We rent robot cells to press shops and foundries for a few months at a time, and we need our own six-axis floor-mounted robot arm, about 1,500 a year. It has to handle 180 kg, tool included, with the weight centred up to 300 mm in front of the tool flange. Our cells are drawn for a reach of 2,702 mm to the wrist centre, and it must work all the way round. The big axes should do at least 100 degrees a second and the wrist axes 150. The wrist should bend 100 degrees each way, and the rolling axes before and after it turn 300 each way. Positions must repeat within 0.1 mm.

Customers treat these things badly and we swap them overnight. Any robot has to go onto any floor mounting we've left behind, and one that's lifted off and put back may be out by 0.5 mm at full reach, no more. All up, with floor mounting and head, keep it under 1,400 kg for our forklifts and inside 1.2 by 0.9 m on the floor. Torn cables are our commonest breakdown, so a fitter must be able to change the cabling at the customer's without dismantling the arm. It stands unplugged in our store for months and has to wake up knowing where it is, also after routine service. If the control fails, end stops on the three big axes should catch the loaded arm at full speed.

The supply is 400 V three-phase, 5 kW on average, and the halls are dusty and wet, so IP54. The control cabinet is a separate job. The tool flange must be ISO 9409-1-125-6-M10. Our process head weighs about 26 kg and has four M8 threads on a 100 by 220 mm rectangle. Tools also need air at 5 bar and at least 20 signal lines, available up on the arm.

---

**What 180 kg does at 2.7 m**

I start with the links. The shoulder axis sits 325 forward of the swivel axis and 650 up, the lower arm is 1,150 long, and the forearm's axis runs 300 above the elbow for 1,225 to the wrist centre. Elbow to wrist is then √(300² + 1,225²) = 1,261. With the lower arm at its forward limit of 76°, the reach is 325 + 1,150 × sin 76° + 1,261 = 2,702.

The flange is 225 beyond the wrist centre, so the load's centre is 525 beyond it. That gives the static torques:

- Bend and roll: 180 × 9.81 × 0.525 = 927 N m.
- Elbow: 180 × 9.81 × 1.786 = 3,150 N m, and the forearm and wrist add about 1,170.
- Shoulder, stretched forward: 180 × 9.81 × 2.90 = 5,120 N m, and the links add about 5,000.

Ten kilonewton-metres at the shoulder is the problem. A counterweight 0.8 m behind the axis that takes 8.3 of them would weigh 8,300 / (9.81 × 0.8 × sin 76°) = 1,090 kg, which breaks the 1,400 kg limit. A gas spring does it with 24 kg. It pushes from a nose on the turret to a pin 720 up the arm. At full forward lean it gives about 29 kN on a lever of 287, or 8.3 kN m, and the drive holds about 2.

**Six drives**

All reducers are bought cycloidal units, for stiffness and shock. With 0.8 for efficiency, motor and gearing give:

- Swivel: 28 N m × 140 × 0.8 = 3,100 N m. It carries no weight, only inertia. Stretched and loaded that is about 3,000 kg m², so the peak of 7,800 N m reaches 125°/s in about 0.8 s.
- Shoulder: 42 × 231 × 0.8 = 7,800, rated at the reducer's 7,700.
- Elbow: 35 × 190 × 0.8 = 5,300, rated at 5,200 against about 4,320.
- Roll and bend: 9.6 × 131 × 0.8 = 1,000 each, against 927 plus the fork's own overhang. This is the tightest margin.
- Twist: 9.6 × 81 × 0.8 = 620. A load on the flange's axis asks only for acceleration.

At 115°/s the shoulder motor turns at 4,440 rpm of its 4,500, so a higher ratio would cost speed. The 100°/s asked for would allow about 270, but the reducer's rating caps the torque anyway.

**No motor cable past the roll axis**

Bend and twist motors in the wrist would save the long shafts, but their cables would have to survive 720° of roll. I put all three wrist motors above the elbow instead. Three concentric shafts run down the forearm: a 48 tube for roll, a 30 tube for bend and a 15 rod for twist. At the motor's peak the rod's slimmest neck, 12.6 across, sees 16 × 25,000 / (π × 12.6³) = 64 MPa. The outer two motors drive spur pairs of 34 and 101 teeth, and the middle one is coupled directly. Mitre gears turn the corners in the wrist. The twist drive crosses the bend axis through three spur gears in the fork's cheek, under a shallow cover.

The cables pass the swivel up its middle. A motor there would block them, so it stands to one side and drives a large gear on a hollow reducer, which leaves a tube of 88 bore. Below and through it, 1,170 of free harness takes the ±180°, about 150° a metre. At shoulder and elbow the harness loops outside, where a fitter can reach it.

**A full turn that still has a stop**

A fixed swivel stop can't allow a full turn: a 32 lug between two 64 buffers takes up at least 32° at the lug's radius of about 285. So the lug pushes a pivoted dog, which swings 20° either way onto a buffer. It meets that at about 182°. Shoulder and elbow have plain lugs and buffers, 2.5° past each end of the range.

**Iron below, aluminium above**

At 1,500 a year the large bodies are sand castings, with cores for gear rooms and cables, draft, and stock on machined faces. The base is cast iron. Turret, lower arm and wrist body are ductile iron. Elbow housing, forearm and fork are A356, heat-treated to T6, because iron would weigh about 2.6 times as much where every kilogram loads the elbow and shoulder. The small side cover is gravity die cast. Spur gears are 42CrMo4, hobbed in the hardened and tempered state and then gas-nitrided, so no quench distorts the teeth. Brackets and panels are laser-cut steel.

Elbow gear room and wrist run in oil, the other four reducers in semi-fluid grease. Lip seals, O-rings and gasket compound close the joints.

**Swapping and mending**

The robot stands on a steel plate, 1,010 × 800 × 30, held by six M20 anchors. Eight M20 bolts hold it down. A round dowel and a diamond pin locate it, 588 apart on the foot's diagonal. Two round dowels would jam on the scatter of their spacing between robots and plates; the diamond pin gives about ±0.17 along that line, enough for ±0.05 in each pair of holes and 10 °C between robot and plate. Across it the play is ±0.034 with the reamed hole at its largest. The flange can be 3,240 from the round dowel, so it moves ±0.034 / 588 × 3,240 = ±0.187 at full reach. Pins 340 apart along the foot's front edge, with a play of ±0.04, would let it move ±0.38.

Assembly goes upward: base and stop, turret with its reducer, lower arm and empty spring, elbow with its gears, forearm, then the wrist. The wrist is built on a bench with its two inner shafts, which slide down the forearm as one unit. After the wrist comes the harness, while the base's rear plate is still off. The harness clamps and the base's cable gland are split, so it also comes out on site: off the outside of the arm, and up out of the tube once its contacts are released. The spring is charged at the end.

Two lithium cells keep the encoders' turn counters alive. They are changed one at a time through a hatch in the rear plate. Reamed hole pairs on each axis allow re-zeroing.

**Against the brief**

- 180 kg: not yet shown. On rated torque the elbow has a fifth in hand, but the shoulder and the wrist under a tenth. The shoulder's hardest pose is not in front but leaning 60° back, with the forearm stretched out behind. Load and links make about 9.1 kN m there. The spring, past its dead centre, pushes the arm back up with 2, so the drive holds about 7.1 of its 7.7. That margin and the wrist's are thin and rest on estimated link masses, so both are to be confirmed on weighed parts before release. An axis that falls short needs a larger motor and reducer.
- Reach 2,702: met.
- All the way round: met bare, ±180°. With our head it's open: its loose conduit is fixed to both base and arm, and the length it needs for half a turn each way must be worked out.
- Bend: met, ±130° bare. With our head it meets the forearm 12° before the end, so 118°.
- Rolling axes: ±360°, met by the mechanism. The head's loose outer conduit may limit it; to be tested.
- Speeds: met, with 115 to 125°/s on the big axes and 175 to 265 at the wrist.
- Repeatability 0.1 mm: to be tested.
- Any robot on any mounting: met by the diamond pin. Swapped overnight: eight bolts and four connectors at the base; the time is to be tested. Put back within 0.5 mm: not settled, since ±0.187 is 0.37 from one side of the play to the other, and the tolerances of the two pins add at most 0.11. That leaves little over 0.1 for tilt, which acts at right angles to it, and each 0.01 of dirt or burr under one edge of the 536-wide foot lifts the flange by 0.06. So both faces must be cleaned and the foot turned against the same side of the pin before tightening, and the result measured at full reach.
- Mass: met by estimate, about 1,240 kg with plate and head. Floor space: met, 1,010 × 800.
- Cabling changed on site: met, with the arm left together.
- Position kept: met through a battery change, one cell at a time. A change of cabling cuts the encoders off from the cells, so the axes are re-zeroed after it. Whether that counts as routine service has to be asked; if it does, each encoder needs its own backup cell, which isn't in the model yet. Months in store: to be tested.
- End stops: missed at full load and full speed. The load alone brings ½ × 180 × 7.0² = 4.4 kJ to the swivel, and its buffer takes about 3.1. The elbow's buffers manage about 80% of full speed, and the shoulder's thin pads absorb very little. Controller limits and motor brakes come first, and a stop that is hit is replaced. A failed control may ignore its limits, so before release all three axes need stops, with lugs, dog and castings to bear them, that are shown by test to catch the fully loaded arm at full speed with its motor still pushing: at the swivel ½ × 3,000 × 2.18² = 7.1 kJ plus the motor's work. If deeper stops cost the shoulder some of its 76° forward, the lower arm must grow to keep the reach of 2,702, and the shoulder's torque be worked out again. None of this is in the model yet: it still has the stops that fall short and the lower arm of 1,150.
- 400 V: met. 5 kW average and IP54: to be tested.
- Flange: met. The head's four threads: met, through an adapter plate.
- Air and signals: a hose of 6.5 bore and 24 conductors end beside the elbow, so met; the pressure drop is to be tested.
- 1,500 a year: the processes suit it.

design.py (build123d, millimetres) builds the pieces and their assembly, and ends with product, the parts list, where each made piece names the folder of its shop programs. Part 1 of 5:

FILE: design.py
"""Six-axis industrial robot of the 180 kg class on its floor plate, with a process head on the flange.

Each link has its own frame: x forward, y to the robot's left (the motor side), z up.
"""
import functools
import math
from bisect import bisect
from collections import namedtuple
from itertools import accumulate

from build123d import *


# ---------------------------------------------------------------- axes and pose
SHOULDER_X, SHOULDER_Z = 325, 650
ARM_LENGTH = 1150
ELBOW_OFFSET = 300
FOREARM_LENGTH = 1225
FLANGE_DISTANCE = 225
LEAN, DIP = 30, 31
RANGES = {"swivel": (-180, 180), "shoulder": (-60, 76), "elbow": (-86, 90), "roll": (-360, 360), "bend": (-130, 130), "twist": (-360, 360)}

# ---------------------------------------------------------------- general
STOCK = 4  # machining stock on castings
LEAD_IN = 0.8
SHIM = 1  # nominal; each is chosen at assembly to leave 0.05 of end play
PLAY = 0.04  # off a spigot that slides into its pilot
TIGHT = 0.02  # on a shaft that is pressed in
DRIVEN = 0.045  # on a pin that only its fit holds (s6)
JOURNAL, SLIDE = 0.012, 0.02  # one ring of a ball bearing is pressed (k5 or N6), the other slides (H7 or g6)
PITCH = {3: 0.5, 4: 0.7, 5: 0.8, 6: 1, 8: 1.25, 10: 1.5, 12: 1.75, 16: 2, 20: 2.5}
CLEARANCE = {3: 3.4, 4: 4.5, 5: 5.5, 6: 6.6, 8: 9, 10: 11, 12: 13.5, 16: 17.5, 20: 22}
HEAD = {3: 5.5, 4: 7, 5: 8.5, 6: 10, 8: 13, 10: 16, 12: 18, 16: 24, 20: 30}
HEX_KEY = {3: 2.5, 4: 3, 5: 4, 6: 5, 8: 6, 10: 8, 12: 10, 16: 14, 20: 17}


def polar(r, angle):
    return r * math.cos(math.radians(angle)), r * math.sin(math.radians(angle))


def ring(circle, count, start=0.0, skip=()):
    return [polar(circle / 2, start + 360 * k / count) for k in range(count) if k not in skip]


def corners(x, y):
    return [(x, y), (-x, y), (-x, -y), (x, -y)]


# ---------------------------------------------------------------- bought drives
# A motor's flange face is z = 0 and its shaft points to +z. overhang: how far the windings stand out of the stator's iron.
Motor = namedtuple("Motor", "side flange body cap cap_d pilot circle bolt shaft shoulder shaft_end screw socket_z socket_d stack stator bore overhang")
MAIN_MOTOR = Motor(180, 18, 190, 42, 104, 114.3, 200, 12, 32, 10, 58, 8, 110, 26, 118, 144, 86.4, 12)
ELBOW_MOTOR = MAIN_MOTOR._replace(body=207, cap=28, socket_d=40, stack=135)
SHOULDER_MOTOR = MAIN_MOTOR._replace(body=220, cap=28, socket_z=98, socket_d=40, stack=152)
WRIST_MOTOR = Motor(110, 12, 150, 35, 64, 95, 130, 8, 22, 10, 48, 6, None, 18, 101, 94, 56, 8)
# A reducer's case rests on z = 0 with its spigot below
Reducer = namedtuple("Reducer", "od flange spigot sunk top carrier face circle bolts bolt out_circle out_bolts out_bolt")
SWIVEL = Reducer(440, 35, 380, 18, 75, 340, 102, 412, 16, 12, 298, 12, 16)
SHOULDER = Reducer(340, 30, 295, 12, 78, 265, 95, 318, 20, 12, 220, 12, 16)
ELBOW = Reducer(325, 30, 280, 12, 78, 250, 95, 303, 20, 12, 206, 12, 16)
ROLL = Reducer(234, 25, 188, 20, 79, 164, 85, 212, 20, 10, 144, 16, 10)
BEND = Reducer(212, 16, 170, 6, 52, 144, 62, 192, 12, 8, 120, 8, 10)
TWIST = Reducer(184, 16, 144, 12, 36, 120, 43, 166, 12, 8, 102, 12, 8)
INPUT_D = {SWIVEL: 138, SHOULDER: 52, ELBOW: 52, ROLL: 62, BEND: 44, TWIST: 28}
# Its ring of pins, and its two discs, which the carrier's posts pass through. Shoulder and elbow have three geared cranks, the others one eccentric shaft.
Cycloid = namedtuple("Cycloid", "pins ring_r pin_r eccentric throw discs t posts post_d")
CYCLOIDS = {
    SWIVEL: Cycloid(35, 180, 6, 2.5, 170, (10, 30), 19, ring(SWIVEL.out_circle, 12, 15), 26),
    SHOULDER: Cycloid(78, 132.5, 3.25, 1.2, 38, (11, 33), 21, ring(140, 3, 60), 40),
    ELBOW: Cycloid(64, 125, 3.5, 1.4, 38, (16, 33), 16, ring(140, 3, 60), 40),
    ROLL: Cycloid(45, 84, 3.5, 1.2, 78, (14, 30), 15, ring(124, 8), 18),
    BEND: Cycloid(44, 76, 2.5, 1.1, 58, (8, 21), 12, ring(BEND.out_circle, 8, 22.5), 15),
    TWIST: Cycloid(82, 63, 1.5, 0.5, 40, (0, 10), 9, ring(86, 8), 14),
}
CRANK_JOURNAL, CRANK_GEAR_Z, CRANK_GEAR_T = 26, 72, 20

# ---------------------------------------------------------------- gears, as (module, teeth), splines and keys.
SWIVEL_PINION, SWIVEL_GEAR = (2.5, 24), (2.5, 96)
INPUT_PINION, CRANK_GEAR = (1.5, 22), (1.5, 65)  # their sum divides by the three cranks; 550 MPa on the flanks at the shoulder motor's rated torque, 800 at its peak
WRIST_PINION, WRIST_GEAR = (2, 34), (2, 101)  # 14 m/s at most, in the elbow's oil bath
SIDE_GEAR, IDLER = (2, 32), (2, 31)  # 12 m/s at most, in the wrist's oil bath
BACKLASH = 0.04  # off each gear's teeth
SUN_BACKLASH = 0.14  # off the input pinion's, so that it may stand 0.1 off the middle of its three gears
# Each mitre gear is warmed and shrunk onto a ground seat, over a key. keyway: where that ends, from the apex.
Mitre = namedtuple("Mitre", "module teeth width front back hub bore keyway")
BEND_MITRE, TWIST_MITRE = Mitre(2.5, 24, 10.5, 26, 80, 50, 35, 32), Mitre(2, 20, 8, 14, 33, 28, 15, 13)
REDUCER_MITRE = BEND_MITRE._replace(back=56)
KEYS = {15: (4, 4), 22: (6, 6), 30: (8, 5), 32: (10, 8), 35: (8, 5), 48: (8, 5)}  # by shaft: DIN 6885 on 22 and 32; a smaller key in the press fits, where walls are thin
SPLINES = {15: (0.5, 28), 30: (1, 28), 45: (1, 43)}  # involute, 20 degrees, by shaft; under 30 MPa at the motors' peak with half the teeth bearing
SET_SCREW = (6, 6)  # ISO 4026
SPLINE_PLAY = 0.01  # off the teeth of shaft and hub
RUN_OUT = {0.5: 7, 1: 12}  # the neck for the hob behind a spline, by module
THRUST_BEARING, THRUST_WASHER = 5.75, 1.5
BEARINGS = {"6002": (15, 32, 9), "6010": (50, 80, 16), "6013": (65, 100, 18), "6816": (80, 100, 10), "6909": (45, 68, 12)}


def centres(a, b):
    return a[0] * (a[1] + b[1]) / 2


def meshing(a, clock, toward, b):
    """The clocking of gear b, which lies in that direction from gear a."""
    return toward + 180 + 180 / b[1] - (clock - toward) * a[1] / b[1]


# ---------------------------------------------------------------- end stops, zero holes and core plugs
# At shoulder and elbow a lug meets a pad on either side of a block, OVERRUN degrees past each end of the range.
OVERRUN, STOP_R = 2.5, 218
LUG_W, LUG_R = 32, 238
# A buffer is bonded to a steel plate with two screws. angle: how far from the middle of its stop it is met.
Buffer = namedtuple("Buffer", "length width t plate screws angle")
STOP_PAD = Buffer(60, 32, 20, 4, ring(36, 2), 18)
ELBOW_BUFFER = Buffer(90, 44, 50, 4, ring(56, 2), 25)  # pressed to half, 110 kN and 1.25 kJ: forearm and load at about 80% of full speed
SWIVEL_BUFFER = Buffer(100, 60, 64, 4, ring(56, 2), 20)  # pressed to half, 210 kN and 3.1 kJ: the empty arm at full reach and speed
SHOULDER_STOP, SHOULDER_STOP_Y = 146, -40  # degrees forward from straight up
ELBOW_STOP, ELBOW_STOP_Y, ELBOW_STOP_R = 194, 66, 252
# The swivel's lug takes a dog along until that lies on a buffer, so that a full turn stays free. The dog's pin is held at both ends.
DOG_X, DOG_Z, DOG_L, DOG_W, DOG_T, DOG_HEEL, DOG_SWING = -430, 204, 177, 46, 60, 32, SWIVEL_BUFFER.angle
DOG_PIN, DOG_PIN_SEAT, DOG_PIN_DEPTH, DOG_STOP, BRIDGE_T = 28, 30, 26, 112, 20
SWIVEL_LUG_R, SWIVEL_LUG_Z = 290, 214
# Each axis has a reamed hole on either side of its joint
ZERO_D, SWIVEL_ZERO_R, SHOULDER_ZERO, WRIST_ZERO = 6, 270, polar(200, 86), 120
CORE_PLUG_D, CORE_PLUG_T = 65, 8

# ---------------------------------------------------------------- floor plate and base
PLATE_L, PLATE_W, PLATE_T, PLATE_X = 1010, 800, 30, -85
ANCHORS = [(PLATE_X + 455 * i, 355 * j) for i in (-1, 0, 1) for j in (-1, 1)]
FOOT_L, FOOT_W, FOOT_T = 590, 536, 34
FOOT_BOLTS = corners(190, 238) + corners(255, 226)
FOOT_DOWELS = [(268, 170), (-148, -246)]  # a round dowel and a diamond pin, far apart on a line at 45 degrees
DIAMOND_D, DIAMOND_LAND, DIAMOND_WAIST, DIAMOND_SHANK = 11.95, 1.5, 9, 12.03  # its shank is 12 r6, pressed into the plate.
DRUM_R, DRUM_IN, BASE_TOP = 246, 226, 205
BASE_ROOF, SWIVEL_SEAT = 120, 160
BOX_REAR, BOX_W, BOX_TOP = -480, 350, 200
WINDOW_W, WINDOW_H, WINDOW_Z = 272, 116, 112
TUBE_D, TUBE_BORE, TUBE_L = 100, 88, 256
BUSH_BARB, BUSH_GROOVE_D, BUSH_GROOVE_Z, BUSH_GROOVE_W = 0.6, 90, 9, 5  # a bush snaps into each end of the cable tube.
HUMP_L, HUMP_W, HUMP_FRONT = 178, 430, -268

# ---------------------------------------------------------------- harness clamps.
# Block clamps DIN 3015-1 of two like halves: the bore, the sizes of the pair, and its screws. The conduit's have ribs, the others a rubber lining.
Clamp = namedtuple("Clamp", "d width length height screws")
TRUNK_CLAMP = Clamp(27, 30, 71, 58, [(0, -26), (0, 26)])
CONDUIT_BLOCK, HARNESS_CLAMP = TRUNK_CLAMP._replace(d=38), TRUNK_CLAMP._replace(d=23)
BRANCH_CLAMP = Clamp(19, 30, 59, 42, [(0, -20), (0, 20)])
CLAMP_RECESS = 7
GLAND_W, GLAND_H, GLAND_T, GLAND_SCREWS, GLAND_DRAW = 96, 76, 25, [(-38, 0), (38, 0)], 26

# ---------------------------------------------------------------- turret
SKIRT_Z, DECK_Z, DECK_PAD, CHAMBER_TOP = 210, 340, 350, 320
SWIVEL_MOTOR_Y = -centres(SWIVEL_PINION, SWIVEL_GEAR)
SHOULDER_SEAT, MOTOR_WALL = 25, 45
HUB_R, POCKET_R = 190, 148
NOSE_X, NOSE_Z, NOSE_R, NOSE_END = 487, 412, 64, -148
SPRING_Y, EYE_W, SPRING_PIN = -182, 60, 50
SPRING_ANCHOR = (0, 720)
# The shell's outlines seen from the side, (x, z), at rising y.
SHELL = {
    28: [(-120, 300), (-232, 318), (-250, 430), (-228, 560), (-120, 690), (50, 785), (210, 830), (335, 841), (460, 786), (517, 655), (520, 530), (553, 420), (500, 343), (330, 318), (110, 300)],
    75: [(-116, 301), (-225, 320), (-244, 430), (-223, 559), (-117, 688), (50, 782), (210, 827), (334, 838), (457, 783), (514, 654), (516, 531), (545, 424), (494, 348), (328, 321), (110, 302)],
    120: [(-106, 303), (-207, 323), (-227, 430), (-207, 556), (-110, 682), (48, 775), (202, 819), (322, 827), (438, 772), (492, 650), (497, 535), (510, 432), (464, 356), (312, 325), (106, 304)],
    165: [(-88, 305), (-176, 326), (-198, 430), (-182, 550), (-98, 668), (36, 750), (165, 785), (268, 780), (356, 725), (408, 630), (428, 530), (428, 435), (388, 363), (266, 330), (92, 307)],
    205: [(-64, 308), (-134, 331), (-160, 428), (-148, 538), (-82, 640), (20, 706), (118, 730), (196, 718), (262, 672), (304, 600), (322, 516), (318, 434), (286, 370), (200, 334), (72, 310)],
    238: [(-36, 318), (-84, 345), (-106, 428), (-98, 516), (-56, 592), (8, 640), (70, 654), (122, 642), (164, 608), (190, 556), (202, 496), (198, 434), (176, 380), (124, 344), (46, 321)],
    258: [(-8, 385), (-30, 402), (-42, 440), (-38, 484), (-18, 522), (10, 546), (36, 553), (58, 547), (76, 530), (88, 504), (93, 475), (91, 446), (80, 418), (58, 398), (26, 386)],
}
# The room behind it: walls of about 20.
SHELL_ROOM = {
    15: [(-110, 310), (-212, 335), (-230, 432), (-209, 552), (-106, 674), (58, 766), (200, 806), (300, 780), (380, 640), (408, 480), (400, 372), (290, 340), (110, 312)],
    75: [(-105, 311), (-203, 337), (-222, 432), (-202, 550), (-102, 671), (58, 762), (198, 801), (296, 775), (376, 638), (404, 480), (396, 375), (288, 343), (108, 314)],
    120: [(-95, 313), (-184, 340), (-203, 432), (-184, 546), (-94, 662), (54, 750), (186, 788), (280, 762), (360, 632), (392, 480), (380, 380), (276, 348), (102, 317)],
    165: [(-76, 318), (-148, 345), (-170, 432), (-155, 538), (-80, 642), (40, 718), (146, 745), (232, 718), (312, 610), (342, 480), (322, 390), (236, 354), (86, 322)],
    200: [(-52, 326), (-106, 354), (-130, 432), (-118, 524), (-62, 610), (24, 668), (102, 686), (170, 660), (232, 580), (254, 478), (236, 400), (172, 362), (64, 331)],
    228: [(-18, 365), (-46, 385), (-62, 436), (-56, 494), (-26, 548), (16, 582), (56, 590), (92, 574), (124, 530), (134, 472), (122, 424), (90, 390), (38, 368)],
}
NOSE_ROOM = {
    46: [(250, 345), (330, 338), (430, 342), (495, 362), (528, 420), (502, 510), (480, 590), (300, 520)],
    80: [(250, 347), (328, 341), (424, 346), (486, 368), (517, 424), (494, 510), (474, 588), (300, 518)],
    120: [(250, 350), (315, 346), (396, 352), (450, 378), (478, 432), (470, 510), (452, 584), (296, 516)],
    155: [(250, 354), (295, 352), (346, 360), (388, 388), (410, 438), (412, 506), (400, 570), (286, 510)],
}

# ---------------------------------------------------------------- lower arm
ARM_MID, ARM_WALL = -52, 14
ARM_FAR, HUB_FAR, HUB_NEAR = -114, -120, 20
TOP_HUB_R, TOP_HUB_FAR, TOP_HUB_NEAR = 140, -100, 14
# (along the arm, back, front, far side, near side, fullness, parting)
ARM_ROWS = [(z, back, front, far, near, 7, ARM_MID) for z, back, front, far, near in [
    (40, -166, 166, -110, 2), (170, -172, 166, -110, 2), (320, -190, 148, -110, 2), (480, -214, 116, -110, 2), (640, -226, 88, -110, 2),
    (800, -180, 74, -108, 2), (930, -152, 84, -100, 2), (1030, -132, 104, -92, 2), (1125, -118, 118, -88, 2)]]
CORE_HOLES, CORE_SEAT = [(-30, 330), (-70, 560), (-50, 845)], -98
GUIDE_POSTS = [(-150, 420), (-150, 660), (-112, 805)]

# ---------------------------------------------------------------- elbow housing and forearm
ELBOW_SEAT, ELBOW_RIM, ELBOW_R = 100, 20, 178
GEARBOX_REAR, GEARBOX_WALL, GEARBOX_FRONT, GEARBOX_MOUTH = 120, 150, 285, 210
WRIST_MOTOR_ANGLES = {"roll": 14, "bend": 146}
GEARBOX_R, LOBE, LOBE_FRONT = 136, 124, {"roll": 234, "bend": 206}
ROOT_R, ROOT_T, ROOT_CIRCLE, ROOT_BOLTS = 134, 24, 238, 12
ROOT_DOWEL = [(-ROOT_CIRCLE / 2, 0)]
ROOT_SLOT_L, ROOT_SLOT_DEPTH = 12, 12  # the spigot centres the forearm
ROLL_SEAT = 905
# (along the forearm, radius)
FOREARM_SKIN = [(330, 103), (400, 92), (500, 85), (630, 81), (760, 78)]
FOREARM_WALL = 13

# ---------------------------------------------------------------- wrist, about its centre
WRIST_REAR = ROLL_SEAT + ROLL.face - FOREARM_LENGTH
WRIST_FLANGE_R, WRIST_FLANGE_T, NECK, HEAD_R = 93, 24, 45, 58
BEND_FACE, SLEEVE_FACE = -52, 48
FORK_RING_R, FORK_RING_IN, CHEEK_IN, CHEEK_FLOOR, CHEEK_RIM, COVER_TOP = 108, -60, 53, 90, 120, 142
CHEEK_REAR, CHEEK_H, CHEEK_R = -78, 172, 46
TWIST_SEAT, COUNTER_X = 162, 106

# ---------------------------------------------------------------- frames
ROBOT = Pos(0, 0, PLATE_T) * Rot(0, 0, 180)
ARM = ROBOT * Pos(SHOULDER_X, 0, SHOULDER_Z) * Rot(0, -LEAN, 0)
FORE = ARM * Pos(0, 0, ARM_LENGTH) * Rot(0, LEAN + DIP, 0) * Pos(0, 0, ELBOW_OFFSET)
WRIST = FORE * Pos(FOREARM_LENGTH, 0, 0)
FORK = WRIST * Rot(0, -DIP, 0)
WAYS = {"+X": ((1, 0, 0), (0, 1, 0)), "-X": ((-1, 0, 0), (0, 1, 0)), "+Y": ((0, 1, 0), (1, 0, 0)), "-Y": ((0, -1, 0), (1, 0, 0)), "+Z": ((0, 0, 1), (1, 0, 0)), "-Z": ((0, 0, -1), (1, 0, 0))}


def facing(way, x=0.0, y=0.0, z=0.0):
    """The place of a face that looks that way."""
    return Plane((x, y, z), x_dir=WAYS[way][1], z_dir=WAYS[way][0]).location


# ---------------------------------------------------------------- sculpted bodies
def outline(x, y0, y1, z0, z1, n, mid, slope, side):
    """The outline across X at x: y0 to y1 wide at height mid, z0 to z1 high. n: 2 an ellipse, 3 full, 6 nearly square; (above, below) if they differ. Both halves lean in from mid by slope, the draft."""
    y, half, edges = (y0 + y1) / 2, (y1 - y0) / 2, []
    for high, power in zip((z1 - mid, z0 - mid), n if isinstance(n, tuple) else (n, n)):
        if abs(high) < 1e-6:
            edges.append(Edge.make_line((x, y1, mid), (x, y0, mid)))
            continue
        lean = min(slope * abs(high), 0.6 * half)
        turns = [k * math.pi / 400 for k in range(401)]
        rise = [abs(math.sin(t)) ** (2 / power) if 0 < k < 400 else 0 for k, t in enumerate(turns)]
        fine = [Vector(x, y + (half - lean * r) * math.copysign(abs(math.cos(t)) ** (2 / power), math.cos(t)), mid + high * r) for t, r in zip(turns, rise)]
        run = [0, *accumulate((b - a).length for a, b in zip(fine, fine[1:]))]
        spots = [(bisect(run, s := run[-1] * k / 12) - 1, s) for k in range(1, 12)]
        points = [fine[0], *(fine[i] + (fine[i + 1] - fine[i]) * ((s - run[i]) / (run[i + 1] - run[i])) for i, s in spots), fine[-1]]
        ways = [Vector(0, -lean, way * high).normalized() * (run[-1] / 12) for way in (1, -1)]
        edges.append(Edge.make_spline(points, ways, parameters=list(range(13)), scale=False))
    return Wire([edges[side < 0], Edge.make_line((x, y0, mid), (x, y1, mid))] if side else edges)


def rounded(s, depth, how):
    """Rows that close the end s over depth: a "dome", a barrel about "y" or "z" (which narrows at its tip, for draft), or "flat" with an edge of that radius."""
    x, y0, y1, z0, z1, n, mid = s
    y, out = (y0 + y1) / 2, []
    for f in (0.12, 0.2, 0.3, 0.4, 0.5, 0.6, 0.7, 0.8, 0.87, 0.93, 0.97, 0.99, 1):
        fy, fz = {"dome": (f, f), "y": (1, f), "z": (f, 1 - (1 - f) ** 4 * 1.3), "flat": (1, 1)}[how]
        edge = abs(depth) * (1 - f) * (how == "flat")
        out.append((x + depth * (1 - math.sqrt(1 - f * f)), y + (y0 - y) * fy + edge, y + (y1 - y) * fy - edge, mid + (z0 - mid) * fz + edge, mid + (z1 - mid) * fz - edge, n, mid))
    return out


def resampled(flat, steps, count):
    """Rows of numbers at even steps, on curves that pass through the given ones and never overshoot them: a loft through uneven sections bulges."""
    rates = [[(v - u) / h for u, v in zip(a, b)] for a, b, h in zip(flat, flat[1:], steps)]
    slopes = [rates[0], *([2 * p * q / (p + q) if p * q > 0 else 0 for p, q in zip(a, b)] for a, b in zip(rates, rates[1:])), rates[-1]]
    out = []
    for i in range(count):
        s, k = i * sum(steps) / (count - 1), 0
        while k < len(steps) - 1 and s > steps[k]:
            s, k = s - steps[k], k + 1
        t, h = s / steps[k], steps[k]
        out.append([(1 + 2 * t) * (1 - t) ** 2 * a + t * (1 - t) ** 2 * h * p + t * t * (3 - 2 * t) * b + t * t * (t - 1) * h * q for a, b, p, q in zip(flat[k], flat[k + 1], slopes[k], slopes[k + 1])])
    return out


def even(rows):
    flat = [(*r[:5], *(r[5] if isinstance(r[5], tuple) else (r[5], r[5])), r[6]) for r in rows]
    steps = [math.hypot(b[0] - a[0], max(abs(v - u) for u, v in zip(a[1:5], b[1:5]))) for a, b in zip(flat, flat[1:])]
    return [(*r[:5], (r[5], r[6]), r[7]) for r in resampled(flat, steps, min(max(round(sum(steps) / 15), 20), 40))]


def laid(rows, wall, start, end, past):
    rows = [(*r[:5], r[5] if len(r) > 5 else 2.5, r[6] if len(r) > 6 else (r[3] + r[4]) / 2) for r in rows]
    if wall:
        slope = lambda k, i: (rows[min(k + 1, len(rows) - 1)][i] - rows[max(k - 1, 0)][i]) / (rows[min(k + 1, len(rows) - 1)][0] - rows[max(k - 1, 0)][0])
        rows = [(r[0], *(r[i] + wall * math.hypot(1, slope(k, i)) * (1 if i % 2 else -1) for i in range(1, 5)), *r[5:]) for k, r in enumerate(rows)]
    for way, how in ((1, start), (-1, end)):
        first, rest = (rows[0], rows[1:]) if way > 0 else (rows[-1], rows[-2::-1])
        first = (first[0] + way * (wall if how else -past * bool(wall)), *first[1:])
        rows = ((rounded(first, way * max(how[0] - wall, 1), how[1]) if how else [first]) + rest)[::way]
    return even(rows)


def body(rows, wall=0.0, start=None, end=None, side=0, past=1.0, draft=1.5, at=Plane.XY):
    """A smooth solid along X through rows (x, y0, y1, z0, z1, n, mid); n and mid may be left off; mid = z0 (a flat bottom) is for solid bodies with square or dome ends only.
    start, end: (depth, "dome", "y", "z" or "flat") closes that end inside the first or last x, round or with an edge radius, and the next row lies further in than depth; None cuts it square and leaves it open.
    With wall: the room inside, which runs past an open end. side: 1 or -1 gives only what lies above or below mid; a room then reaches 1 past it, so that a half shell is the one less the other. at: where X, Y and Z lie."""
    rows = [(*r[:6], r[6] - side * bool(wall)) for r in laid(rows, wall, start, end, past)]
    near = [(rows[max(k - 1, 0)], rows[min(k + 1, len(rows) - 1)]) for k in range(len(rows))]
    steep = [min(math.hypot(1, max(abs(b[1] - a[1]), abs(b[2] - a[2])) / (b[0] - a[0])), 4) for a, b in near]
    return Solid.make_loft([at * outline(*r, math.tan(math.radians(draft)) * s, side) for r, s in zip(rows, steep)])


def contoured(outlines):
    """A smooth solid through closed outlines (x, z), one at each y."""
    flat = [(y, *(v for point in points for v in point)) for y, points in outlines.items()]
    steps = [math.hypot(b[0] - a[0], math.dist(a[1:], b[1:]) / math.sqrt(len(a) // 2)) for a, b in zip(flat, flat[1:])]
    wires = []
    for y, *v in resampled(flat, steps, 2 * len(flat)):
        p = [Vector(x, y, z) for x, z in zip(v[::2], v[1::2])]
        first, last = (p[1] - p[-1]) / 2, (p[0] - p[-2]) / 2
        wires.append(Wire([Edge.make_spline(p, [first, last], parameters=list(range(len(p))), scale=False), Edge.make_spline([p[-1], p[0]], [last, first])]))
    return Solid.make_loft(wires)


def spun(points, at=Location()):
    """A solid of revolution about z through corners (r, z), or (r, z, radius) where one is rounded."""
    with BuildPart() as part:
        with BuildSketch(Plane.XZ) as sketch:
            with BuildLine():
                Polyline([p[:2] for p in points], close=True)
            make_face()
            for r, z, radius in (p for p in points if len(p) == 3):
                fillet(sketch.vertices().sort_by_distance((r, z, 0))[0], radius)
        revolve(axis=Axis.Z)
    return at * part.part


def rod(d, z0, z1, at=Location(), bore=0):
    return spun([(bore / 2, z0), (d / 2, z0), (d / 2, z1), (bore / 2, z1)], at)


def boss(d, depth, at, draft=3, edge=3):
    """A drafted round boss whose top, d across, lies at that place."""
    return spun([(0, -depth), (d / 2 + depth * math.tan(math.radians(draft)), -depth), (d / 2, 0, edge), (0, 0)], at)


def pad(w, h, depth, at, r=10, draft=3, edge=3):
    """A drafted block with round corners whose top, w by h, lies at that place."""
    grow = depth * math.tan(math.radians(draft))
    with BuildPart() as part:
        with BuildSketch(Plane.XY.offset(-depth)):
            RectangleRounded(w + 2 * grow, h + 2 * grow, r + grow)
        extrude(amount=depth, taper=draft)
        if edge:
            fillet(part.edges().group_by(Axis.Z)[-1], edge)
    return at * part.part


def raised(points, height, at, draft=1.5, edge=0):
    """A drafted block that stands at that place, on an outline through rounded corners (x, y, radius)."""
    with BuildPart() as part:
        with BuildSketch() as sketch:
            with BuildLine():
                Polyline([p[:2] for p in points], close=True)
            make_face()
            for x, y, radius in points:
                fillet(sketch.vertices().sort_by_distance((x, y, 0))[0], radius)
        extrude(amount=height, dir=(0, 0, 1), taper=draft)
        if edge:
            fillet(part.edges().group_by(Axis.Z)[-1], edge)
    return at * part.part


def both_sides(points):
    """An outline that is symmetric about the x axis, from its corners on the +y side."""
    return [*points, *((x, -y, *rest) for x, y, *rest in points[::-1])]


# ---------------------------------------------------------------- machined features
# Each lies at a place whose z looks at the tool. A Seat or Flat clears what stands up to "height" above its floor.
# inner: the diameter inside which the blank is already open; fit: a pilot or bearing seat, H7 with a lead-in; free: open all round;
# reach: how far the tool must stand out.
Seat = namedtuple("Seat", "at d height inner fit free reach points", defaults=(0, False, False, 0, ((0, 0),)))
Flat = namedtuple("Flat", "at w h height")
Rim = namedtuple("Rim", "at d keep height behind", defaults=(False,))  # a ring face round what is kept; behind: on a flange's far side
Port = namedtuple("Port", "at points length thread", defaults=(11,))  # a grease or fixture hole, closed by a taper plug M10 x 1
Slot = namedtuple("Slot", "at length w height")
Tapped = namedtuple("Tapped", "at points size depth drilled reach", defaults=(0, 0))
DRILL_POINT, JIG_POINT = math.tan(math.radians(20)) / 2, math.tan(math.radians(31)) / 2
Drilled = namedtuple("Drilled", "at points d depth reamed reach point", defaults=(False, 0, DRILL_POINT))


def drill_depth(hole):
    return hole.drilled or hole.depth + 3 * PITCH[hole.size]


def cutter(cut):
    """The room that a feature takes out, one solid for each of its places."""
    if isinstance(cut, Flat):
        return [cut.at * Solid.make_box(cut.w, cut.h, cut.height, Plane((-cut.w / 2, -cut.h / 2, 0)))]
    if isinstance(cut, Slot):
        with BuildPart() as slot:
            with BuildSketch():
                SlotOverall(cut.length, cut.w)
            extrude(amount=cut.height)
        return [cut.at * slot.part]
    if isinstance(cut, Rim):
        return [rod(cut.d, 0, cut.height, cut.at, cut.keep)]
    if isinstance(cut, Port):
        tool = spun([(0, 3), (5, 3), (5, -cut.thread), (4.5, -cut.thread), (4.5, -cut.length), (0, -cut.length - 9 * DRILL_POINT)])
    elif isinstance(cut, Seat):
        r, h = cut.d / 2, cut.height
        mouth = [(r, h - LEAD_IN), (r + LEAD_IN + 0.2, h + 0.2), (0, h + 0.2)] if cut.fit else [(r, h), (0, h)]
        tool = spun([(0, 0), (r, 0), *mouth])
    elif isinstance(cut, Tapped):
        r, core, deep = cut.size / 2, (cut.size - PITCH[cut.size]) / 2, drill_depth(cut)
        tool = spun([(0, 0.1), (r, 0.1), (r, -cut.depth), (core, -cut.depth), (core, -deep), (0, -deep - 2 * core * DRILL_POINT)])
    else:
        tool = spun([(0, 0.1), (cut.d / 2, 0.1), (cut.d / 2, -cut.depth), (0, -cut.depth - cut.d * cut.point)])
    return [cut.at * Pos(x, y) * tool for x, y in cut.points]


def machine(cuts):
    """Cuts the features out of the part that is being built: faces and seats in turn, then all holes."""
    for cut in cuts:
        if isinstance(cut, (Seat, Flat, Rim, Slot)):
            add(cutter(cut), mode=Mode.SUBTRACT, clean=False)
    holes = [tool for cut in cuts if isinstance(cut, (Tapped, Drilled, Port)) for tool in cutter(cut)]
    if holes:
        add(holes, mode=Mode.SUBTRACT, clean=False)


def case_bolts(reducer):
    return ring(reducer.circle, reducer.bolts, 180 / reducer.bolts)


def carrier_bolts(reducer):
    if reducer in (SHOULDER, ELBOW):  # in three clusters between the crank gears
        outer = reducer.out_circle / 2
        return [polar(r, middle + off) for middle in (60, 180, 300) for r, off in ((outer, -20), (outer, 0), (outer, 20), (outer - 30, 0))]
    skip = {SWIVEL: (8, 9), ROLL: (3, 4, 11, 12)}.get(reducer, ())  # room for the swivel pinion, and for the fork at full bend
    return ring(reducer.out_circle, reducer.out_bolts, 180 / reducer.out_bolts, skip)


def motor_bolts(motor):
    return ring(motor.circle, 4, 45)


def flipped(points):
    """The same places, seen from the other side of a face."""
    return [(x, -y) for x, y in points]


def down(depth):
    return Pos(0, 0, -depth)


def up(height):
    return Pos(0, 0, height)


OVER = Rot(180, 0, 0)


def zero_hole(at, depth=10):
    return Drilled(at, [(0, 0)], ZERO_D, depth, reamed=True, point=JIG_POINT)


def lug_angles(stop, buffer, first, last):
    """Where the two lugs stand on a link that turns from first to last."""
    return stop - buffer.angle - last - OVERRUN, stop + buffer.angle - first + OVERRUN


def buffer_seats(at, buffer):
    """The two faces of a stop block, each parallel to the lug that comes to it."""
    return [at * Rot(0, side * buffer.angle, 0) * facing(way, -side * (LUG_W / 2 + buffer.t), 0, STOP_R) for way, side in (("-X", -1), ("+X", 1))]


def stop_block(at, buffer, outer, y0, y1):
    """A wedge between the buffers' seats, out to that radius."""
    inner, slant = STOP_R - 19, math.radians(buffer.angle)
    half = lambda r: r * math.tan(slant) - (LUG_W / 2 + buffer.t) / math.cos(slant)
    with BuildPart() as part:
        with BuildSketch(Plane.XZ.offset(-y1)) as wedge:
            Polygon((half(inner), inner), (half(outer), outer), (-half(outer), outer), (-half(inner), inner), align=None)
            fillet(wedge.vertices(), 5)
        extrude(amount=y1 - y0)
        fillet([edge for face in part.faces().filter_by(Axis.Y) for edge in face.edges()], 3)
    return at * part.part


# ---------------------------------------------------------------- base
SWIVEL_AT = facing("+Z", z=SWIVEL_SEAT)
BASE_UNDER = facing("-Z", z=BASE_ROOF)
PANEL_AT = facing("-X", BOX_REAR, 0, WINDOW_Z)
PANEL_SCREWS = [(x, y) for x in (-140, -20, 140) for y in (-68, 68)]
TUBE_SCREWS = ring(120, 4, 45)
BOX_ROOF = 172
# The gland plate closes the tunnel between the dry connector box and the cable room. Its screws and the earth screw face the window.
TUNNEL_W, TUNNEL_H = 208, 74
GLAND_AT, GLAND_PLATE_SCREWS = facing("-X", -262, 0, 68), [(x, y) for x in (-116, 116) for y in (-44, 4)]
EARTH_AT = GLAND_AT * Pos(100, -80)
DOG_AT = facing("+Z", DOG_X, 0, DOG_Z)
BRIDGE_AT, BRIDGE_SCREWS = DOG_AT * up(DOG_T + 1), [(x, y) for x in (-30, 0) for y in (-62, 62)]
SWIVEL_SEATS = [DOG_AT * Rot(0, 0, side * DOG_SWING) * facing(way, DOG_STOP, side * (DOG_W / 2 + SWIVEL_BUFFER.t), DOG_T / 2) for way, side in (("+Y", -1), ("-Y", 1))]
STRAP_SCREWS, ABREAST = [(12, 0), (36, 0)], [(16, -12), (16, 12)]
BASE_PORTS = [Port(facing("-Z", z=BASE_ROOF - STOCK), ring(280, 4, 45), 28), Port(facing("-Y", 0, -DRUM_R - 2, 139), [(0, 0)], 68)]  # the second drains the swivel.
BASE_CUTS = [
    Seat(facing("-Z"), 764, STOCK, 450, free=True),
    Flat(facing("-Z", -390), 200, HUMP_W + 24, STOCK),
    Seat(BASE_UNDER, 20, STOCK + 1, reach=150, points=case_bolts(SWIVEL)),
    Seat(BASE_UNDER, 146, STOCK + 1, 84, reach=62),
    Seat(BASE_UNDER * down(22), TUBE_D, 22, 84, fit=True),
    Tapped(BASE_UNDER, TUBE_SCREWS, 6, 11),
    Drilled(facing("-Z"), FOOT_BOLTS, CLEARANCE[20], FOOT_T + 2),
    Drilled(facing("-Z"), flipped(FOOT_DOWELS), 12, FOOT_T + 2, reamed=True),
    Seat(facing("+Z", z=BASE_TOP), 2 * DRUM_R + 10, STOCK + 1, 2 * DRUM_IN, free=True),
    Seat(SWIVEL_AT, SWIVEL.od + 4, STOCK + 1, 360, reach=62),
    Seat(SWIVEL_AT * down(19), SWIVEL.spigot, 19, 356, fit=True),
    Drilled(SWIVEL_AT, case_bolts(SWIVEL), CLEARANCE[12], 43, reach=100),
    Seat(facing("+Z", z=FOOT_T - 2), 36, 3, points=FOOT_BOLTS, reach=250),
    Flat(BRIDGE_AT * Pos(-12, 0), 84, 180, STOCK + 1),
    Seat(DOG_AT, 2 * DOG_HEEL + 4, STOCK + 1, free=True, reach=76),
    Seat(DOG_AT * down(DOG_PIN_DEPTH + 1), DOG_PIN, DOG_PIN_DEPTH + 1, fit=True, reach=96),
    Tapped(BRIDGE_AT, BRIDGE_SCREWS, 12, 24),
]
BASE_HOLES = [Tapped(PANEL_AT, PANEL_SCREWS, 5, 10), Tapped(GLAND_AT, GLAND_PLATE_SCREWS, 6, 14), Tapped(EARTH_AT, [(0, 0)], 6, 11), zero_hole(facing("+Z", SWIVEL_ZERO_R, 0, BOX_TOP), 15),
              *(Tapped(at, SWIVEL_BUFFER.screws, 6, 14) for at in SWIVEL_SEATS), Drilled(facing("-Y", 0, -FOOT_W / 2, 8), [(0, 0)], 8, 42)]  # the last drains the cable room.


def behind_buffer(along, depth=0):
    """A place, from the dog's pin, that far along a buffer's seat and that deep behind it."""
    return tuple((Rot(0, 0, DOG_SWING) * Pos(along, DOG_W / 2 + SWIVEL_BUFFER.t + depth)).position)[:2]


def stop_humps():
    """The two rounded abutments of the swivel's buffers, with the dog's bay between them and the seats of its bridge."""
    top = DOG_Z + DOG_T
    with BuildPart() as part:
        add(pad(HUMP_L, HUMP_W, top + STOCK, facing("+Z", HUMP_FRONT - HUMP_L / 2, 0, top), r=40, draft=1.5, edge=24))
        add(pad(70, 164, 80, BRIDGE_AT * Pos(-11, 0, STOCK), r=12, draft=1.5, edge=2))
        bay = [(*behind_buffer(260), 8), (*behind_buffer(DOG_STOP - SWIVEL_BUFFER.length / 2 - 12), 10), (20, DOG_HEEL + 10, 10), (-80, DOG_HEEL + 10, 8)]
        add(raised(both_sides(bay), 90, facing("-Z", DOG_X, 0, BOX_TOP + 89.5), draft=0, edge=5.5), mode=Mode.SUBTRACT)
    return part.part


@functools.cache
def base_outer():
    with BuildPart() as part:
        with BuildSketch(Plane.XY.offset(-STOCK)) as foot:
            Rectangle(FOOT_L, FOOT_W)
            fillet(foot.vertices(), 50)
        extrude(amount=FOOT_T + STOCK, taper=3)
        fillet(part.edges().group_by(Axis.Z)[-1], 5)
        add(spun([(0, 10), (DRUM_R + 16, 10), (DRUM_R + 15, FOOT_T - 1), (DRUM_R + 5, FOOT_T + 6, 12), (DRUM_R, BASE_TOP + STOCK), (0, BASE_TOP + STOCK)]))
        add(pad(380, BOX_W, BOX_TOP + STOCK, facing("+Z", BOX_REAR + 160, 0, BOX_TOP), r=22, draft=1.5, edge=18))
        split(bisect_by=Plane.YZ.offset(BOX_REAR))
        add(pad(70, 70, 170, facing("+Z", 249, 0, BOX_TOP), draft=2, edge=6))  # the block of the swivel's zero hole
        add([stop_humps(), boss(2 * DOG_HEEL - 2, 16, DOG_AT * up(STOCK), edge=2)])
        floor = SWIVEL_SEAT - 20
        add(spun([(0, floor), (SWIVEL.spigot / 2 - 5, floor, 4), (SWIVEL.spigot / 2 - STOCK, SWIVEL_SEAT + STOCK), (DRUM_IN, SWIVEL_SEAT + STOCK, 3), (DRUM_IN + 2, 220), (0, 220)]), mode=Mode.SUBTRACT)
    return part.part


@functools.cache
def base_room():
    """The cable room under the reducer and the tunnel to the connector plate."""
    with BuildPart() as part:
        add(spun([(0, -10), (DRUM_IN + 6, -10), (DRUM_IN + 2, BASE_ROOF - STOCK, 8), (46, BASE_ROOF - STOCK), (45, 145), (0, 145)]))
        add(pad(196, BOX_W - 36, BOX_ROOF - 16, facing("+Z", -358, 0, BOX_ROOF), r=16, draft=1.5, edge=10))
        hollow = [(*behind_buffer(54, 32), 12), (*behind_buffer(168, 32), 10), (120, HUMP_W / 2 - 21, 10), (10, HUMP_W / 2 - 21, 18)]  # of each hump
        add([raised(points, DOG_Z + DOG_T - 46, Pos(DOG_X, 0, 20), draft=0, edge=8) for points in (hollow, both_sides(hollow)[4:])])
        add(pad(116, HUMP_W - 38, BOX_ROOF - 24, facing("+Z", DOG_X + 65, 0, BOX_ROOF - 6), r=10, draft=0, edge=8))
        add([boss(66, 26, DOG_AT * down(DOG_PIN_DEPTH + 12) * OVER, edge=6), pad(268, 176, 12, GLAND_AT * Pos(0, -24), draft=0, edge=0)], mode=Mode.SUBTRACT)
        add(pad(TUNNEL_W, TUNNEL_H, 100, GLAND_AT * up(10), r=14, draft=1, edge=0))
        add(pad(WINDOW_W, WINDOW_H, 60, facing("+X", BOX_REAR + 40, 0, WINDOW_Z), r=14, draft=1, edge=0))
    return part.part


def make_base():
    with BuildPart() as part:
        add(base_outer())
        add(base_room(), mode=Mode.SUBTRACT)
        machine(BASE_PORTS + BASE_CUTS + BASE_HOLES)
    return part.part


# ---------------------------------------------------------------- turret
TURRET_UNDER = facing("-Z", z=SWIVEL_SEAT + SWIVEL.face)
SWIVEL_MOTOR_AT = facing("+Z", 0, SWIVEL_MOTOR_Y, DECK_PAD)
SHOULDER_AT = facing("-Y", SHOULDER_X, SHOULDER_SEAT, SHOULDER_Z)
SHOULDER_MOTOR_AT = facing("+Y", SHOULDER_X, SHOULDER_SEAT + MOTOR_WALL, SHOULDER_Z)
NOSE_AT = facing("-Y", NOSE_X, NOSE_END, NOSE_Z)
DECK_STRAPS = [facing("+Z", x, y, DECK_PAD) * Rot(0, 0, angle) for x, y, angle in ((-160, -75, 90), (216, -38, 120), (156, -100, -70))]
TRUNK_PLATE_AT, TRUNK_PLATE_SCREWS, TRUNK_TOP = facing("-Y", y=min(SHELL)), [(-236, 485), (-218, 556)], 510
SHOULDER_STOP_AT = Pos(SHOULDER_X, SHOULDER_STOP_Y, SHOULDER_Z) * Rot(0, SHOULDER_STOP, 0)
# The folded robot is lifted by two transport brackets, each on a pad with four M12. The top boss takes an eye bolt DIN 580 M20.
TRANSPORT_PADS = [facing("+Y", 222, 226, 340), facing("-Y", 120, -240, 304)]
LIFTING_AT = facing("+Z", 200, 105, 836)
FEED_RIB_AT = facing("-Z", 20, 202, CHAMBER_TOP - 22)  # under the deck, from the skirt to the hub, which is fed through it as it freezes.
PIN_SEAT, PIN_DEPTH = 44, 50


def motor_seat(at, motor, wall, thread):
    return [Seat(at * down(wall), motor.pilot, wall, motor.pilot - 14, fit=True), Tapped(at, motor_bolts(motor), motor.bolt, thread, thread + 3)]


def pin_core(at):
    return boss(PIN_SEAT - 2 * STOCK - 4, PIN_DEPTH + 10, at * down(PIN_DEPTH - STOCK) * OVER, draft=2)


def pin_seat(at, d):
    return [Seat(at, d, STOCK + 1, free=True), Seat(at * down(PIN_DEPTH), PIN_SEAT, PIN_DEPTH, fit=True), Tapped(at * down(PIN_DEPTH), [(0, 0)], 16, 26, reach=95)]


TURRET_PORTS = [Port(SHOULDER_MOTOR_AT * up(STOCK), ring(250, 4), 34), Port(facing("+Z", z=DECK_Z + 1), [polar(204, a) for a in (182, 193, 204, 215, 226, 237, 338)], 26),
                Port(facing("+Z", z=DECK_Z + 3), [(-105, -10)], 28)]  # the last fills the swivel.
TURRET_CUTS = [
    Seat(facing("-Z", z=SKIRT_Z), 2 * DRUM_R + 10, STOCK + 1, 2 * DRUM_IN + 4, free=True),
    Seat(TURRET_UNDER * up(7), 364, STOCK + 1, 266),
    Seat(TURRET_UNDER, SWIVEL.carrier, 7, 260, fit=True),
    Seat(facing("-Z", z=CHAMBER_TOP - 2), 150, STOCK + 1, TUBE_D, reach=62),
    Seat(facing("-Z", z=CHAMBER_TOP + 10), TUBE_D + 20, 12, TUBE_D, fit=True),
    Tapped(TURRET_UNDER, flipped(carrier_bolts(SWIVEL)), 16, 28),
    Flat(SWIVEL_MOTOR_AT, 190, 190, STOCK + 1),
    Seat(SWIVEL_MOTOR_AT * down(8), MAIN_MOTOR.pilot, 8, 60, fit=True),
    Tapped(SWIVEL_MOTOR_AT, motor_bolts(MAIN_MOTOR), 12, 20, 23),
    Seat(SHOULDER_AT, SHOULDER.od + 26, STOCK + 1, SHOULDER.spigot - 16, free=True),
    Seat(SHOULDER_AT * down(13), SHOULDER.spigot, 13, SHOULDER.spigot - 16, fit=True),
    Tapped(SHOULDER_AT, case_bolts(SHOULDER), 12, 23),
    *pin_seat(NOSE_AT, 2 * NOSE_R + 6),
    Seat(SHOULDER_MOTOR_AT, 234, STOCK + 1, 100, reach=62),
    *motor_seat(SHOULDER_MOTOR_AT, MAIN_MOTOR, 28, 20),
]

TURRET_HOLES = [
    *(Tapped(at, STRAP_SCREWS, 8, 14) for at in DECK_STRAPS),
    Tapped(TRUNK_PLATE_AT, TRUNK_PLATE_SCREWS, 8, 17),
    *(Tapped(at, STOP_PAD.screws, 6, 14) for at in buffer_seats(SHOULDER_STOP_AT, STOP_PAD)),
    *(Tapped(at, corners(18, 18), 12, 21, 24) for at in TRANSPORT_PADS),
    Tapped(LIFTING_AT, [(0, 0)], 20, 32, 36),
    Drilled(facing("+Y", 200, 242, 506), [(0, 0)], 20, 42),  # the shell's vent, under the motor
    zero_hole(facing("-Z", SWIVEL_ZERO_R, 0, SWIVEL_LUG_Z), DOG_T + 2),
    zero_hole(SHOULDER_AT * Pos(*SHOULDER_ZERO, -5), 38),
]


def ridged(r, y0, y1, mid, at, edge=8, draft=2):
    """A barrel along y, drafted both ways from its parting at mid, with round edges."""
    slope = math.tan(math.radians(draft))
    return spun([(0, y0), (r - (mid - y0) * slope, y0, edge), (r, mid), (r - (y1 - mid) * slope, y1, min(edge, 4)), (0, y1)], at)


@functools.cache
def turret_outer():
    with BuildPart() as part:
        add(contoured(SHELL))
        add(spun([(0, SKIRT_Z - STOCK), (DRUM_R, SKIRT_Z - STOCK), (DRUM_R - 3, DECK_Z, 14), (0, DECK_Z + 6)], Rot(0, 0, -90)))
        add(spun([(0, -STOCK), (NOSE_R - 2, -STOCK, 6), (NOSE_R + 1, 156), (NOSE_R - 8, 206), (0, 206)], NOSE_AT * OVER))
        add(spun([(0, 130), (44, 130), (45, 174, 22), (69, 177), (60, 186), (0, 186)], NOSE_AT * Pos(-8, 18) * OVER))  # the nose's blend into the shell
        add(boss(SHOULDER.od + 16, 20, SHOULDER_AT * up(STOCK)))
        add(pad(184, 184, 40, SWIVEL_MOTOR_AT * up(STOCK), r=36))
        add([pad(54, 36, 20, at * Pos(24, 0)) for at in DECK_STRAPS])
        add(stop_block(SHOULDER_STOP_AT, STOP_PAD, 262, -STOP_PAD.length / 2 - 6, STOP_PAD.length / 2 + 6))
        add(raised(both_sides([(SWIVEL_LUG_R, LUG_W / 2, 8), (250, 27, 12), (DRUM_IN + 2, 80, 2)]), DOG_T, up(SWIVEL_LUG_Z), draft=0))  # the swivel's lug, flared into the skirt
        add([pad(62, 62, depth, at, r=8, draft=2) for at, depth in zip(TRANSPORT_PADS, (190, 70))])
        add(boss(60, 50, LIFTING_AT, edge=5))
        add(pad(34, 34, 40, facing("+Z", SHOULDER_X + SHOULDER_ZERO[0], 48, SHOULDER_Z + SHOULDER_ZERO[1] + 12), r=6))  # the block of the shoulder's zero hole
        add(motor_pocket(), mode=Mode.SUBTRACT)
    return part.part


def motor_pocket():
    floor = MOTOR_WALL + STOCK
    return spun([(0, floor), (POCKET_R - 2, floor, 10), (POCKET_R + 6, 260), (0, 260)], SHOULDER_AT * OVER)


@functools.cache
def turret_rooms():
    """The room behind the shell with the reducer's pocket and the cable window, and the gear room under the deck."""
    with BuildPart() as upper:
        add(contoured(SHELL_ROOM))
        add(contoured(NOSE_ROOM))
        add(boss(76, 118, NOSE_AT * Pos(-4, 2, -PIN_DEPTH - 42), draft=1, edge=8))
        add(spun([(0, -10), (180, -10), (168, 260), (0, 260)], SHOULDER_AT * OVER), mode=Mode.SUBTRACT)
        add(rod(1000, 200, DECK_Z + 8), mode=Mode.SUBTRACT)
        add(boss(44, 30, LIFTING_AT * down(50) * OVER, edge=8), mode=Mode.SUBTRACT)
        add(pad(76, 110, 110, facing("-X", 105, 166, SHOULDER_Z - 16), r=24, draft=1, edge=0))
        add(spun([(0, -10), (SHOULDER.spigot / 2 - STOCK, -10), (SHOULDER.spigot / 2 - STOCK - 1, 19, 4), (53, 19), (52, 60), (0, 60)], SHOULDER_AT * OVER))
        add(motor_pocket(), mode=Mode.SUBTRACT)
    low = SWIVEL_SEAT + SWIVEL.face - 7 - STOCK
    with BuildPart() as lower:
        add(spun([(0, 190), (DRUM_IN + 2, 190), (DRUM_IN - 2, CHAMBER_TOP, 10), (179, CHAMBER_TOP, 5), (178, low), (134, low), (133, CHAMBER_TOP, 5), (74, CHAMBER_TOP), (72, CHAMBER_TOP - 6), (55, CHAMBER_TOP - 6), (54, 370), (0, 370)]))
        with BuildPart(mode=Mode.SUBTRACT):
            add(boss(110, 80, SWIVEL_MOTOR_AT * down(DECK_PAD - low - 5) * OVER))
            add(rod(340, 200, 400), mode=Mode.SUBTRACT)
        add([pad(70, 14, 90, facing("-Z", 205, y, low + STOCK + 8), r=4, draft=1) for y in (-26, 26)], mode=Mode.SUBTRACT)  # two ribs tie the skirt to the hub behind the lug
        add(pad(50, 80, 30, FEED_RIB_AT, r=4, edge=3), mode=Mode.SUBTRACT)
        add(rod(78, -80, 16, SWIVEL_MOTOR_AT))
    return upper.part, lower.part, pin_core(NOSE_AT)


def make_turret():
    with BuildPart() as part:
        add(turret_outer())
        for room in turret_rooms():
            add(room, mode=Mode.SUBTRACT)
        machine(TURRET_PORTS + TURRET_CUTS + TURRET_HOLES)
    return part.part


# ---------------------------------------------------------------- lower arm
ALONG_ARM = Plane((0, 0, 0), x_dir=(0, 0, 1), z_dir=(0, 1, 0))
LOW_FACE = facing("+Y", 0, SHOULDER_SEAT - SHOULDER.face, 0)
TOP_FACE = facing("+Y", 0, ELBOW_SEAT - ELBOW.face, ARM_LENGTH)
HUB_WEB = 30
ANCHOR_AT = facing("-Y", SPRING_ANCHOR[0], NOSE_END, SPRING_ANCHOR[1])
POSTS_AT = facing("-Y", y=ARM_FAR)
CORE_SEAT_AT = facing("-Y", y=CORE_SEAT)
ELBOW_STOP_AT = Pos(0, ELBOW_STOP_Y, ARM_LENGTH) * Rot(0, ELBOW_STOP, 0)
ARM_ZERO_AT = facing("+Y", SHOULDER_ZERO[0], HUB_NEAR - 2, SHOULDER_ZERO[1])
LOW_BACK, TOP_BACK = (face * down(HUB_WEB) * OVER for face in (LOW_FACE, TOP_FACE))
ARM_PORTS = [Port(back * down(6), [(22, 0), (-11, 19)], 20) for back in (LOW_BACK, TOP_BACK)]
ARM_CUTS = [
    Seat(facing("+Y", y=HUB_NEAR), 2 * HUB_R + 20, STOCK + 1, 336, free=True),
    Seat(LOW_FACE * up(8), SHOULDER.carrier + 24, STOCK + 1, 90),
    Seat(LOW_FACE, SHOULDER.carrier, 8, 90, fit=True),
    Seat(facing("+Y", 0, TOP_HUB_NEAR, ARM_LENGTH), 2 * TOP_HUB_R + 6, STOCK + 1, 90, free=True),
    Seat(TOP_FACE, ELBOW.carrier, 9, 90, fit=True),
    Drilled(LOW_FACE, carrier_bolts(SHOULDER), CLEARANCE[16], HUB_WEB + 6),
    Drilled(TOP_FACE, carrier_bolts(ELBOW), CLEARANCE[16], HUB_WEB + 6),
    Seat(LOW_BACK, SHOULDER.out_circle + 32, STOCK + 1, 84),
    Seat(TOP_BACK, ELBOW.out_circle + 30, STOCK + 1, 84, reach=84),
    *pin_seat(ANCHOR_AT, 96),
    Seat(POSTS_AT, 40, STOCK, points=GUIDE_POSTS),
    Tapped(POSTS_AT, GUIDE_POSTS, 10, 24, 28),
    Seat(CORE_SEAT_AT, CORE_PLUG_D, 15, CORE_PLUG_D - 12, points=CORE_HOLES),
]
ARM_HOLES = [*(Tapped(at, ELBOW_BUFFER.screws, 6, 14) for at in buffer_seats(ELBOW_STOP_AT, ELBOW_BUFFER)), zero_hole(ARM_ZERO_AT), zero_hole(ELBOW_STOP_AT * up(ELBOW_STOP_R), 55)]


@functools.cache
def arm_outer():
    with BuildPart() as part:
        add(body(ARM_ROWS, draft=4, at=ALONG_ARM))
        add(ridged(HUB_R + 2, HUB_FAR, HUB_NEAR + STOCK, ARM_MID, facing("+Y") * Rot(0, 0, 90), edge=16))
        add(ridged(TOP_HUB_R + 2, TOP_HUB_FAR, TOP_HUB_NEAR + STOCK, ARM_MID, facing("+Y", z=ARM_LENGTH) * Rot(0, 0, -90), edge=10))
        add([pad(70, LUG_W - 2, 60, Rot(0, angle - 90, 0) * facing(way, LUG_R - 35, ARM_MID + side * 60, 0), r=8, draft=1.5)
             for angle in lug_angles(SHOULDER_STOP, STOP_PAD, *RANGES["shoulder"]) for way, side in (("+Y", 1), ("-Y", -1))])
        add(stop_block(ELBOW_STOP_AT, ELBOW_BUFFER, ELBOW_STOP_R, -ELBOW_STOP_Y - 8, ELBOW_BUFFER.length / 2 + 4))
        add(pad(96, 62, 22, ELBOW_STOP_AT * facing("+Y", 0, ELBOW_RIM - 3 - ELBOW_STOP_Y, STOP_R + 8), draft=35))  # the block's foot
        add(pad(36, 44, 30, ARM_ZERO_AT, r=6))
        add(boss(78, 76, ANCHOR_AT * up(STOCK)))
        add([boss(32, 24, POSTS_AT * Pos(x, z, STOCK)) for x, z in GUIDE_POSTS])
    return part.part


def arm_pockets():
    """The reducers' pockets and the bolt recesses in both hubs."""
    backs = [spun([(0, -6), (42, -6, 3), (44, STOCK), (r, STOCK, 5), (r + 3, deep), (0, deep)], at) for at, r, deep in ((LOW_BACK, 158, 30), (TOP_BACK, 124, 84))]
    return [spun([(0, -8), (45, -8, 4), (47, 12), (152, 12, 4), (153, 44, 4), (174, 46, 6), (177, 100), (0, 100)], LOW_FACE), spun([(0, -8), (45, -8, 4), (47, 20), (0, 20)], TOP_FACE), *backs, pin_core(ANCHOR_AT)]


@functools.cache
def arm_room():
    """The hollow between the hubs, with three core holes on the far side, and a post under the spring's pin and under the stop block."""
    rows = [(80, -167, 167, -110, 2, 7, ARM_MID), *ARM_ROWS[1:8], (1090, -123, 113, -89, 2, 7, ARM_MID)]
    with BuildPart() as part:
        add(body(rows, ARM_WALL, past=0, draft=4, at=ALONG_ARM))
        add(spun([(0, -130), (174, -130), (174, -50), (189, -40), (189, 30), (0, 30)], facing("+Y") * Rot(0, 0, 90)), mode=Mode.SUBTRACT)
        add(rod(2 * TOP_HUB_R - 4, -130, 30, facing("+Y", z=ARM_LENGTH) * Rot(0, 0, -90)), mode=Mode.SUBTRACT)
        add(spun([(0, 0), (40, 0), (39, -PIN_DEPTH - 8, 6), (24, -PIN_DEPTH - 14, 6), (22, -170), (0, -170)], ANCHOR_AT), mode=Mode.SUBTRACT)
        add(pad(120, 20, 130, ELBOW_STOP_AT * facing("+Y", 0, 10 - ELBOW_STOP_Y, STOP_R + 12), r=8, draft=0), mode=Mode.SUBTRACT)
        add([boss(CORE_PLUG_D - 10, 70, facing("-Y", x, -135, z), draft=1.5) for x, z in CORE_HOLES])
    return part.part


def make_lower_arm():
    with BuildPart() as part:
        add(arm_outer())
        add([arm_room(), *arm_pockets()], mode=Mode.SUBTRACT)
        machine(ARM_PORTS + ARM_CUTS + ARM_HOLES)
    return part.part


# ---------------------------------------------------------------- elbow housing, about the forearm's axis
ELBOW_AT = facing("-Y", 0, ELBOW_SEAT, -ELBOW_OFFSET)
ELBOW_MOTOR_AT = facing("+Y", 0, ELBOW_SEAT + MOTOR_WALL, -ELBOW_OFFSET)
ROOT_AT = facing("+X", GEARBOX_FRONT)
WRIST_MOTORS = {**{name: polar(centres(WRIST_PINION, WRIST_GEAR), angle) for name, angle in WRIST_MOTOR_ANGLES.items()}, "twist": (0, 0)}
WRIST_MOTOR_AT = {name: facing("-X", GEARBOX_REAR, y, z) for name, (y, z) in WRIST_MOTORS.items()}
FAR_STRAP_AT = facing("-X", GEARBOX_REAR - STOCK, -40, -88) * Rot(0, 0, 180)
REAR_STRAP_AT = facing("-X", GEARBOX_REAR - STOCK, -8, -133) * Rot(0, 0, -90)
TOP_PAD_AT, TOP_RIB_AT = facing("+Z", 226, 5, 152), facing("+Z", 166, -14, 176)
CLAMP_PADS = [Rot(38, 0, 0) * facing("+Y", 266, 142, 0) * Rot(0, 0, 20), facing("+Y", -60, 142, -428) * Rot(0, 0, -48)]
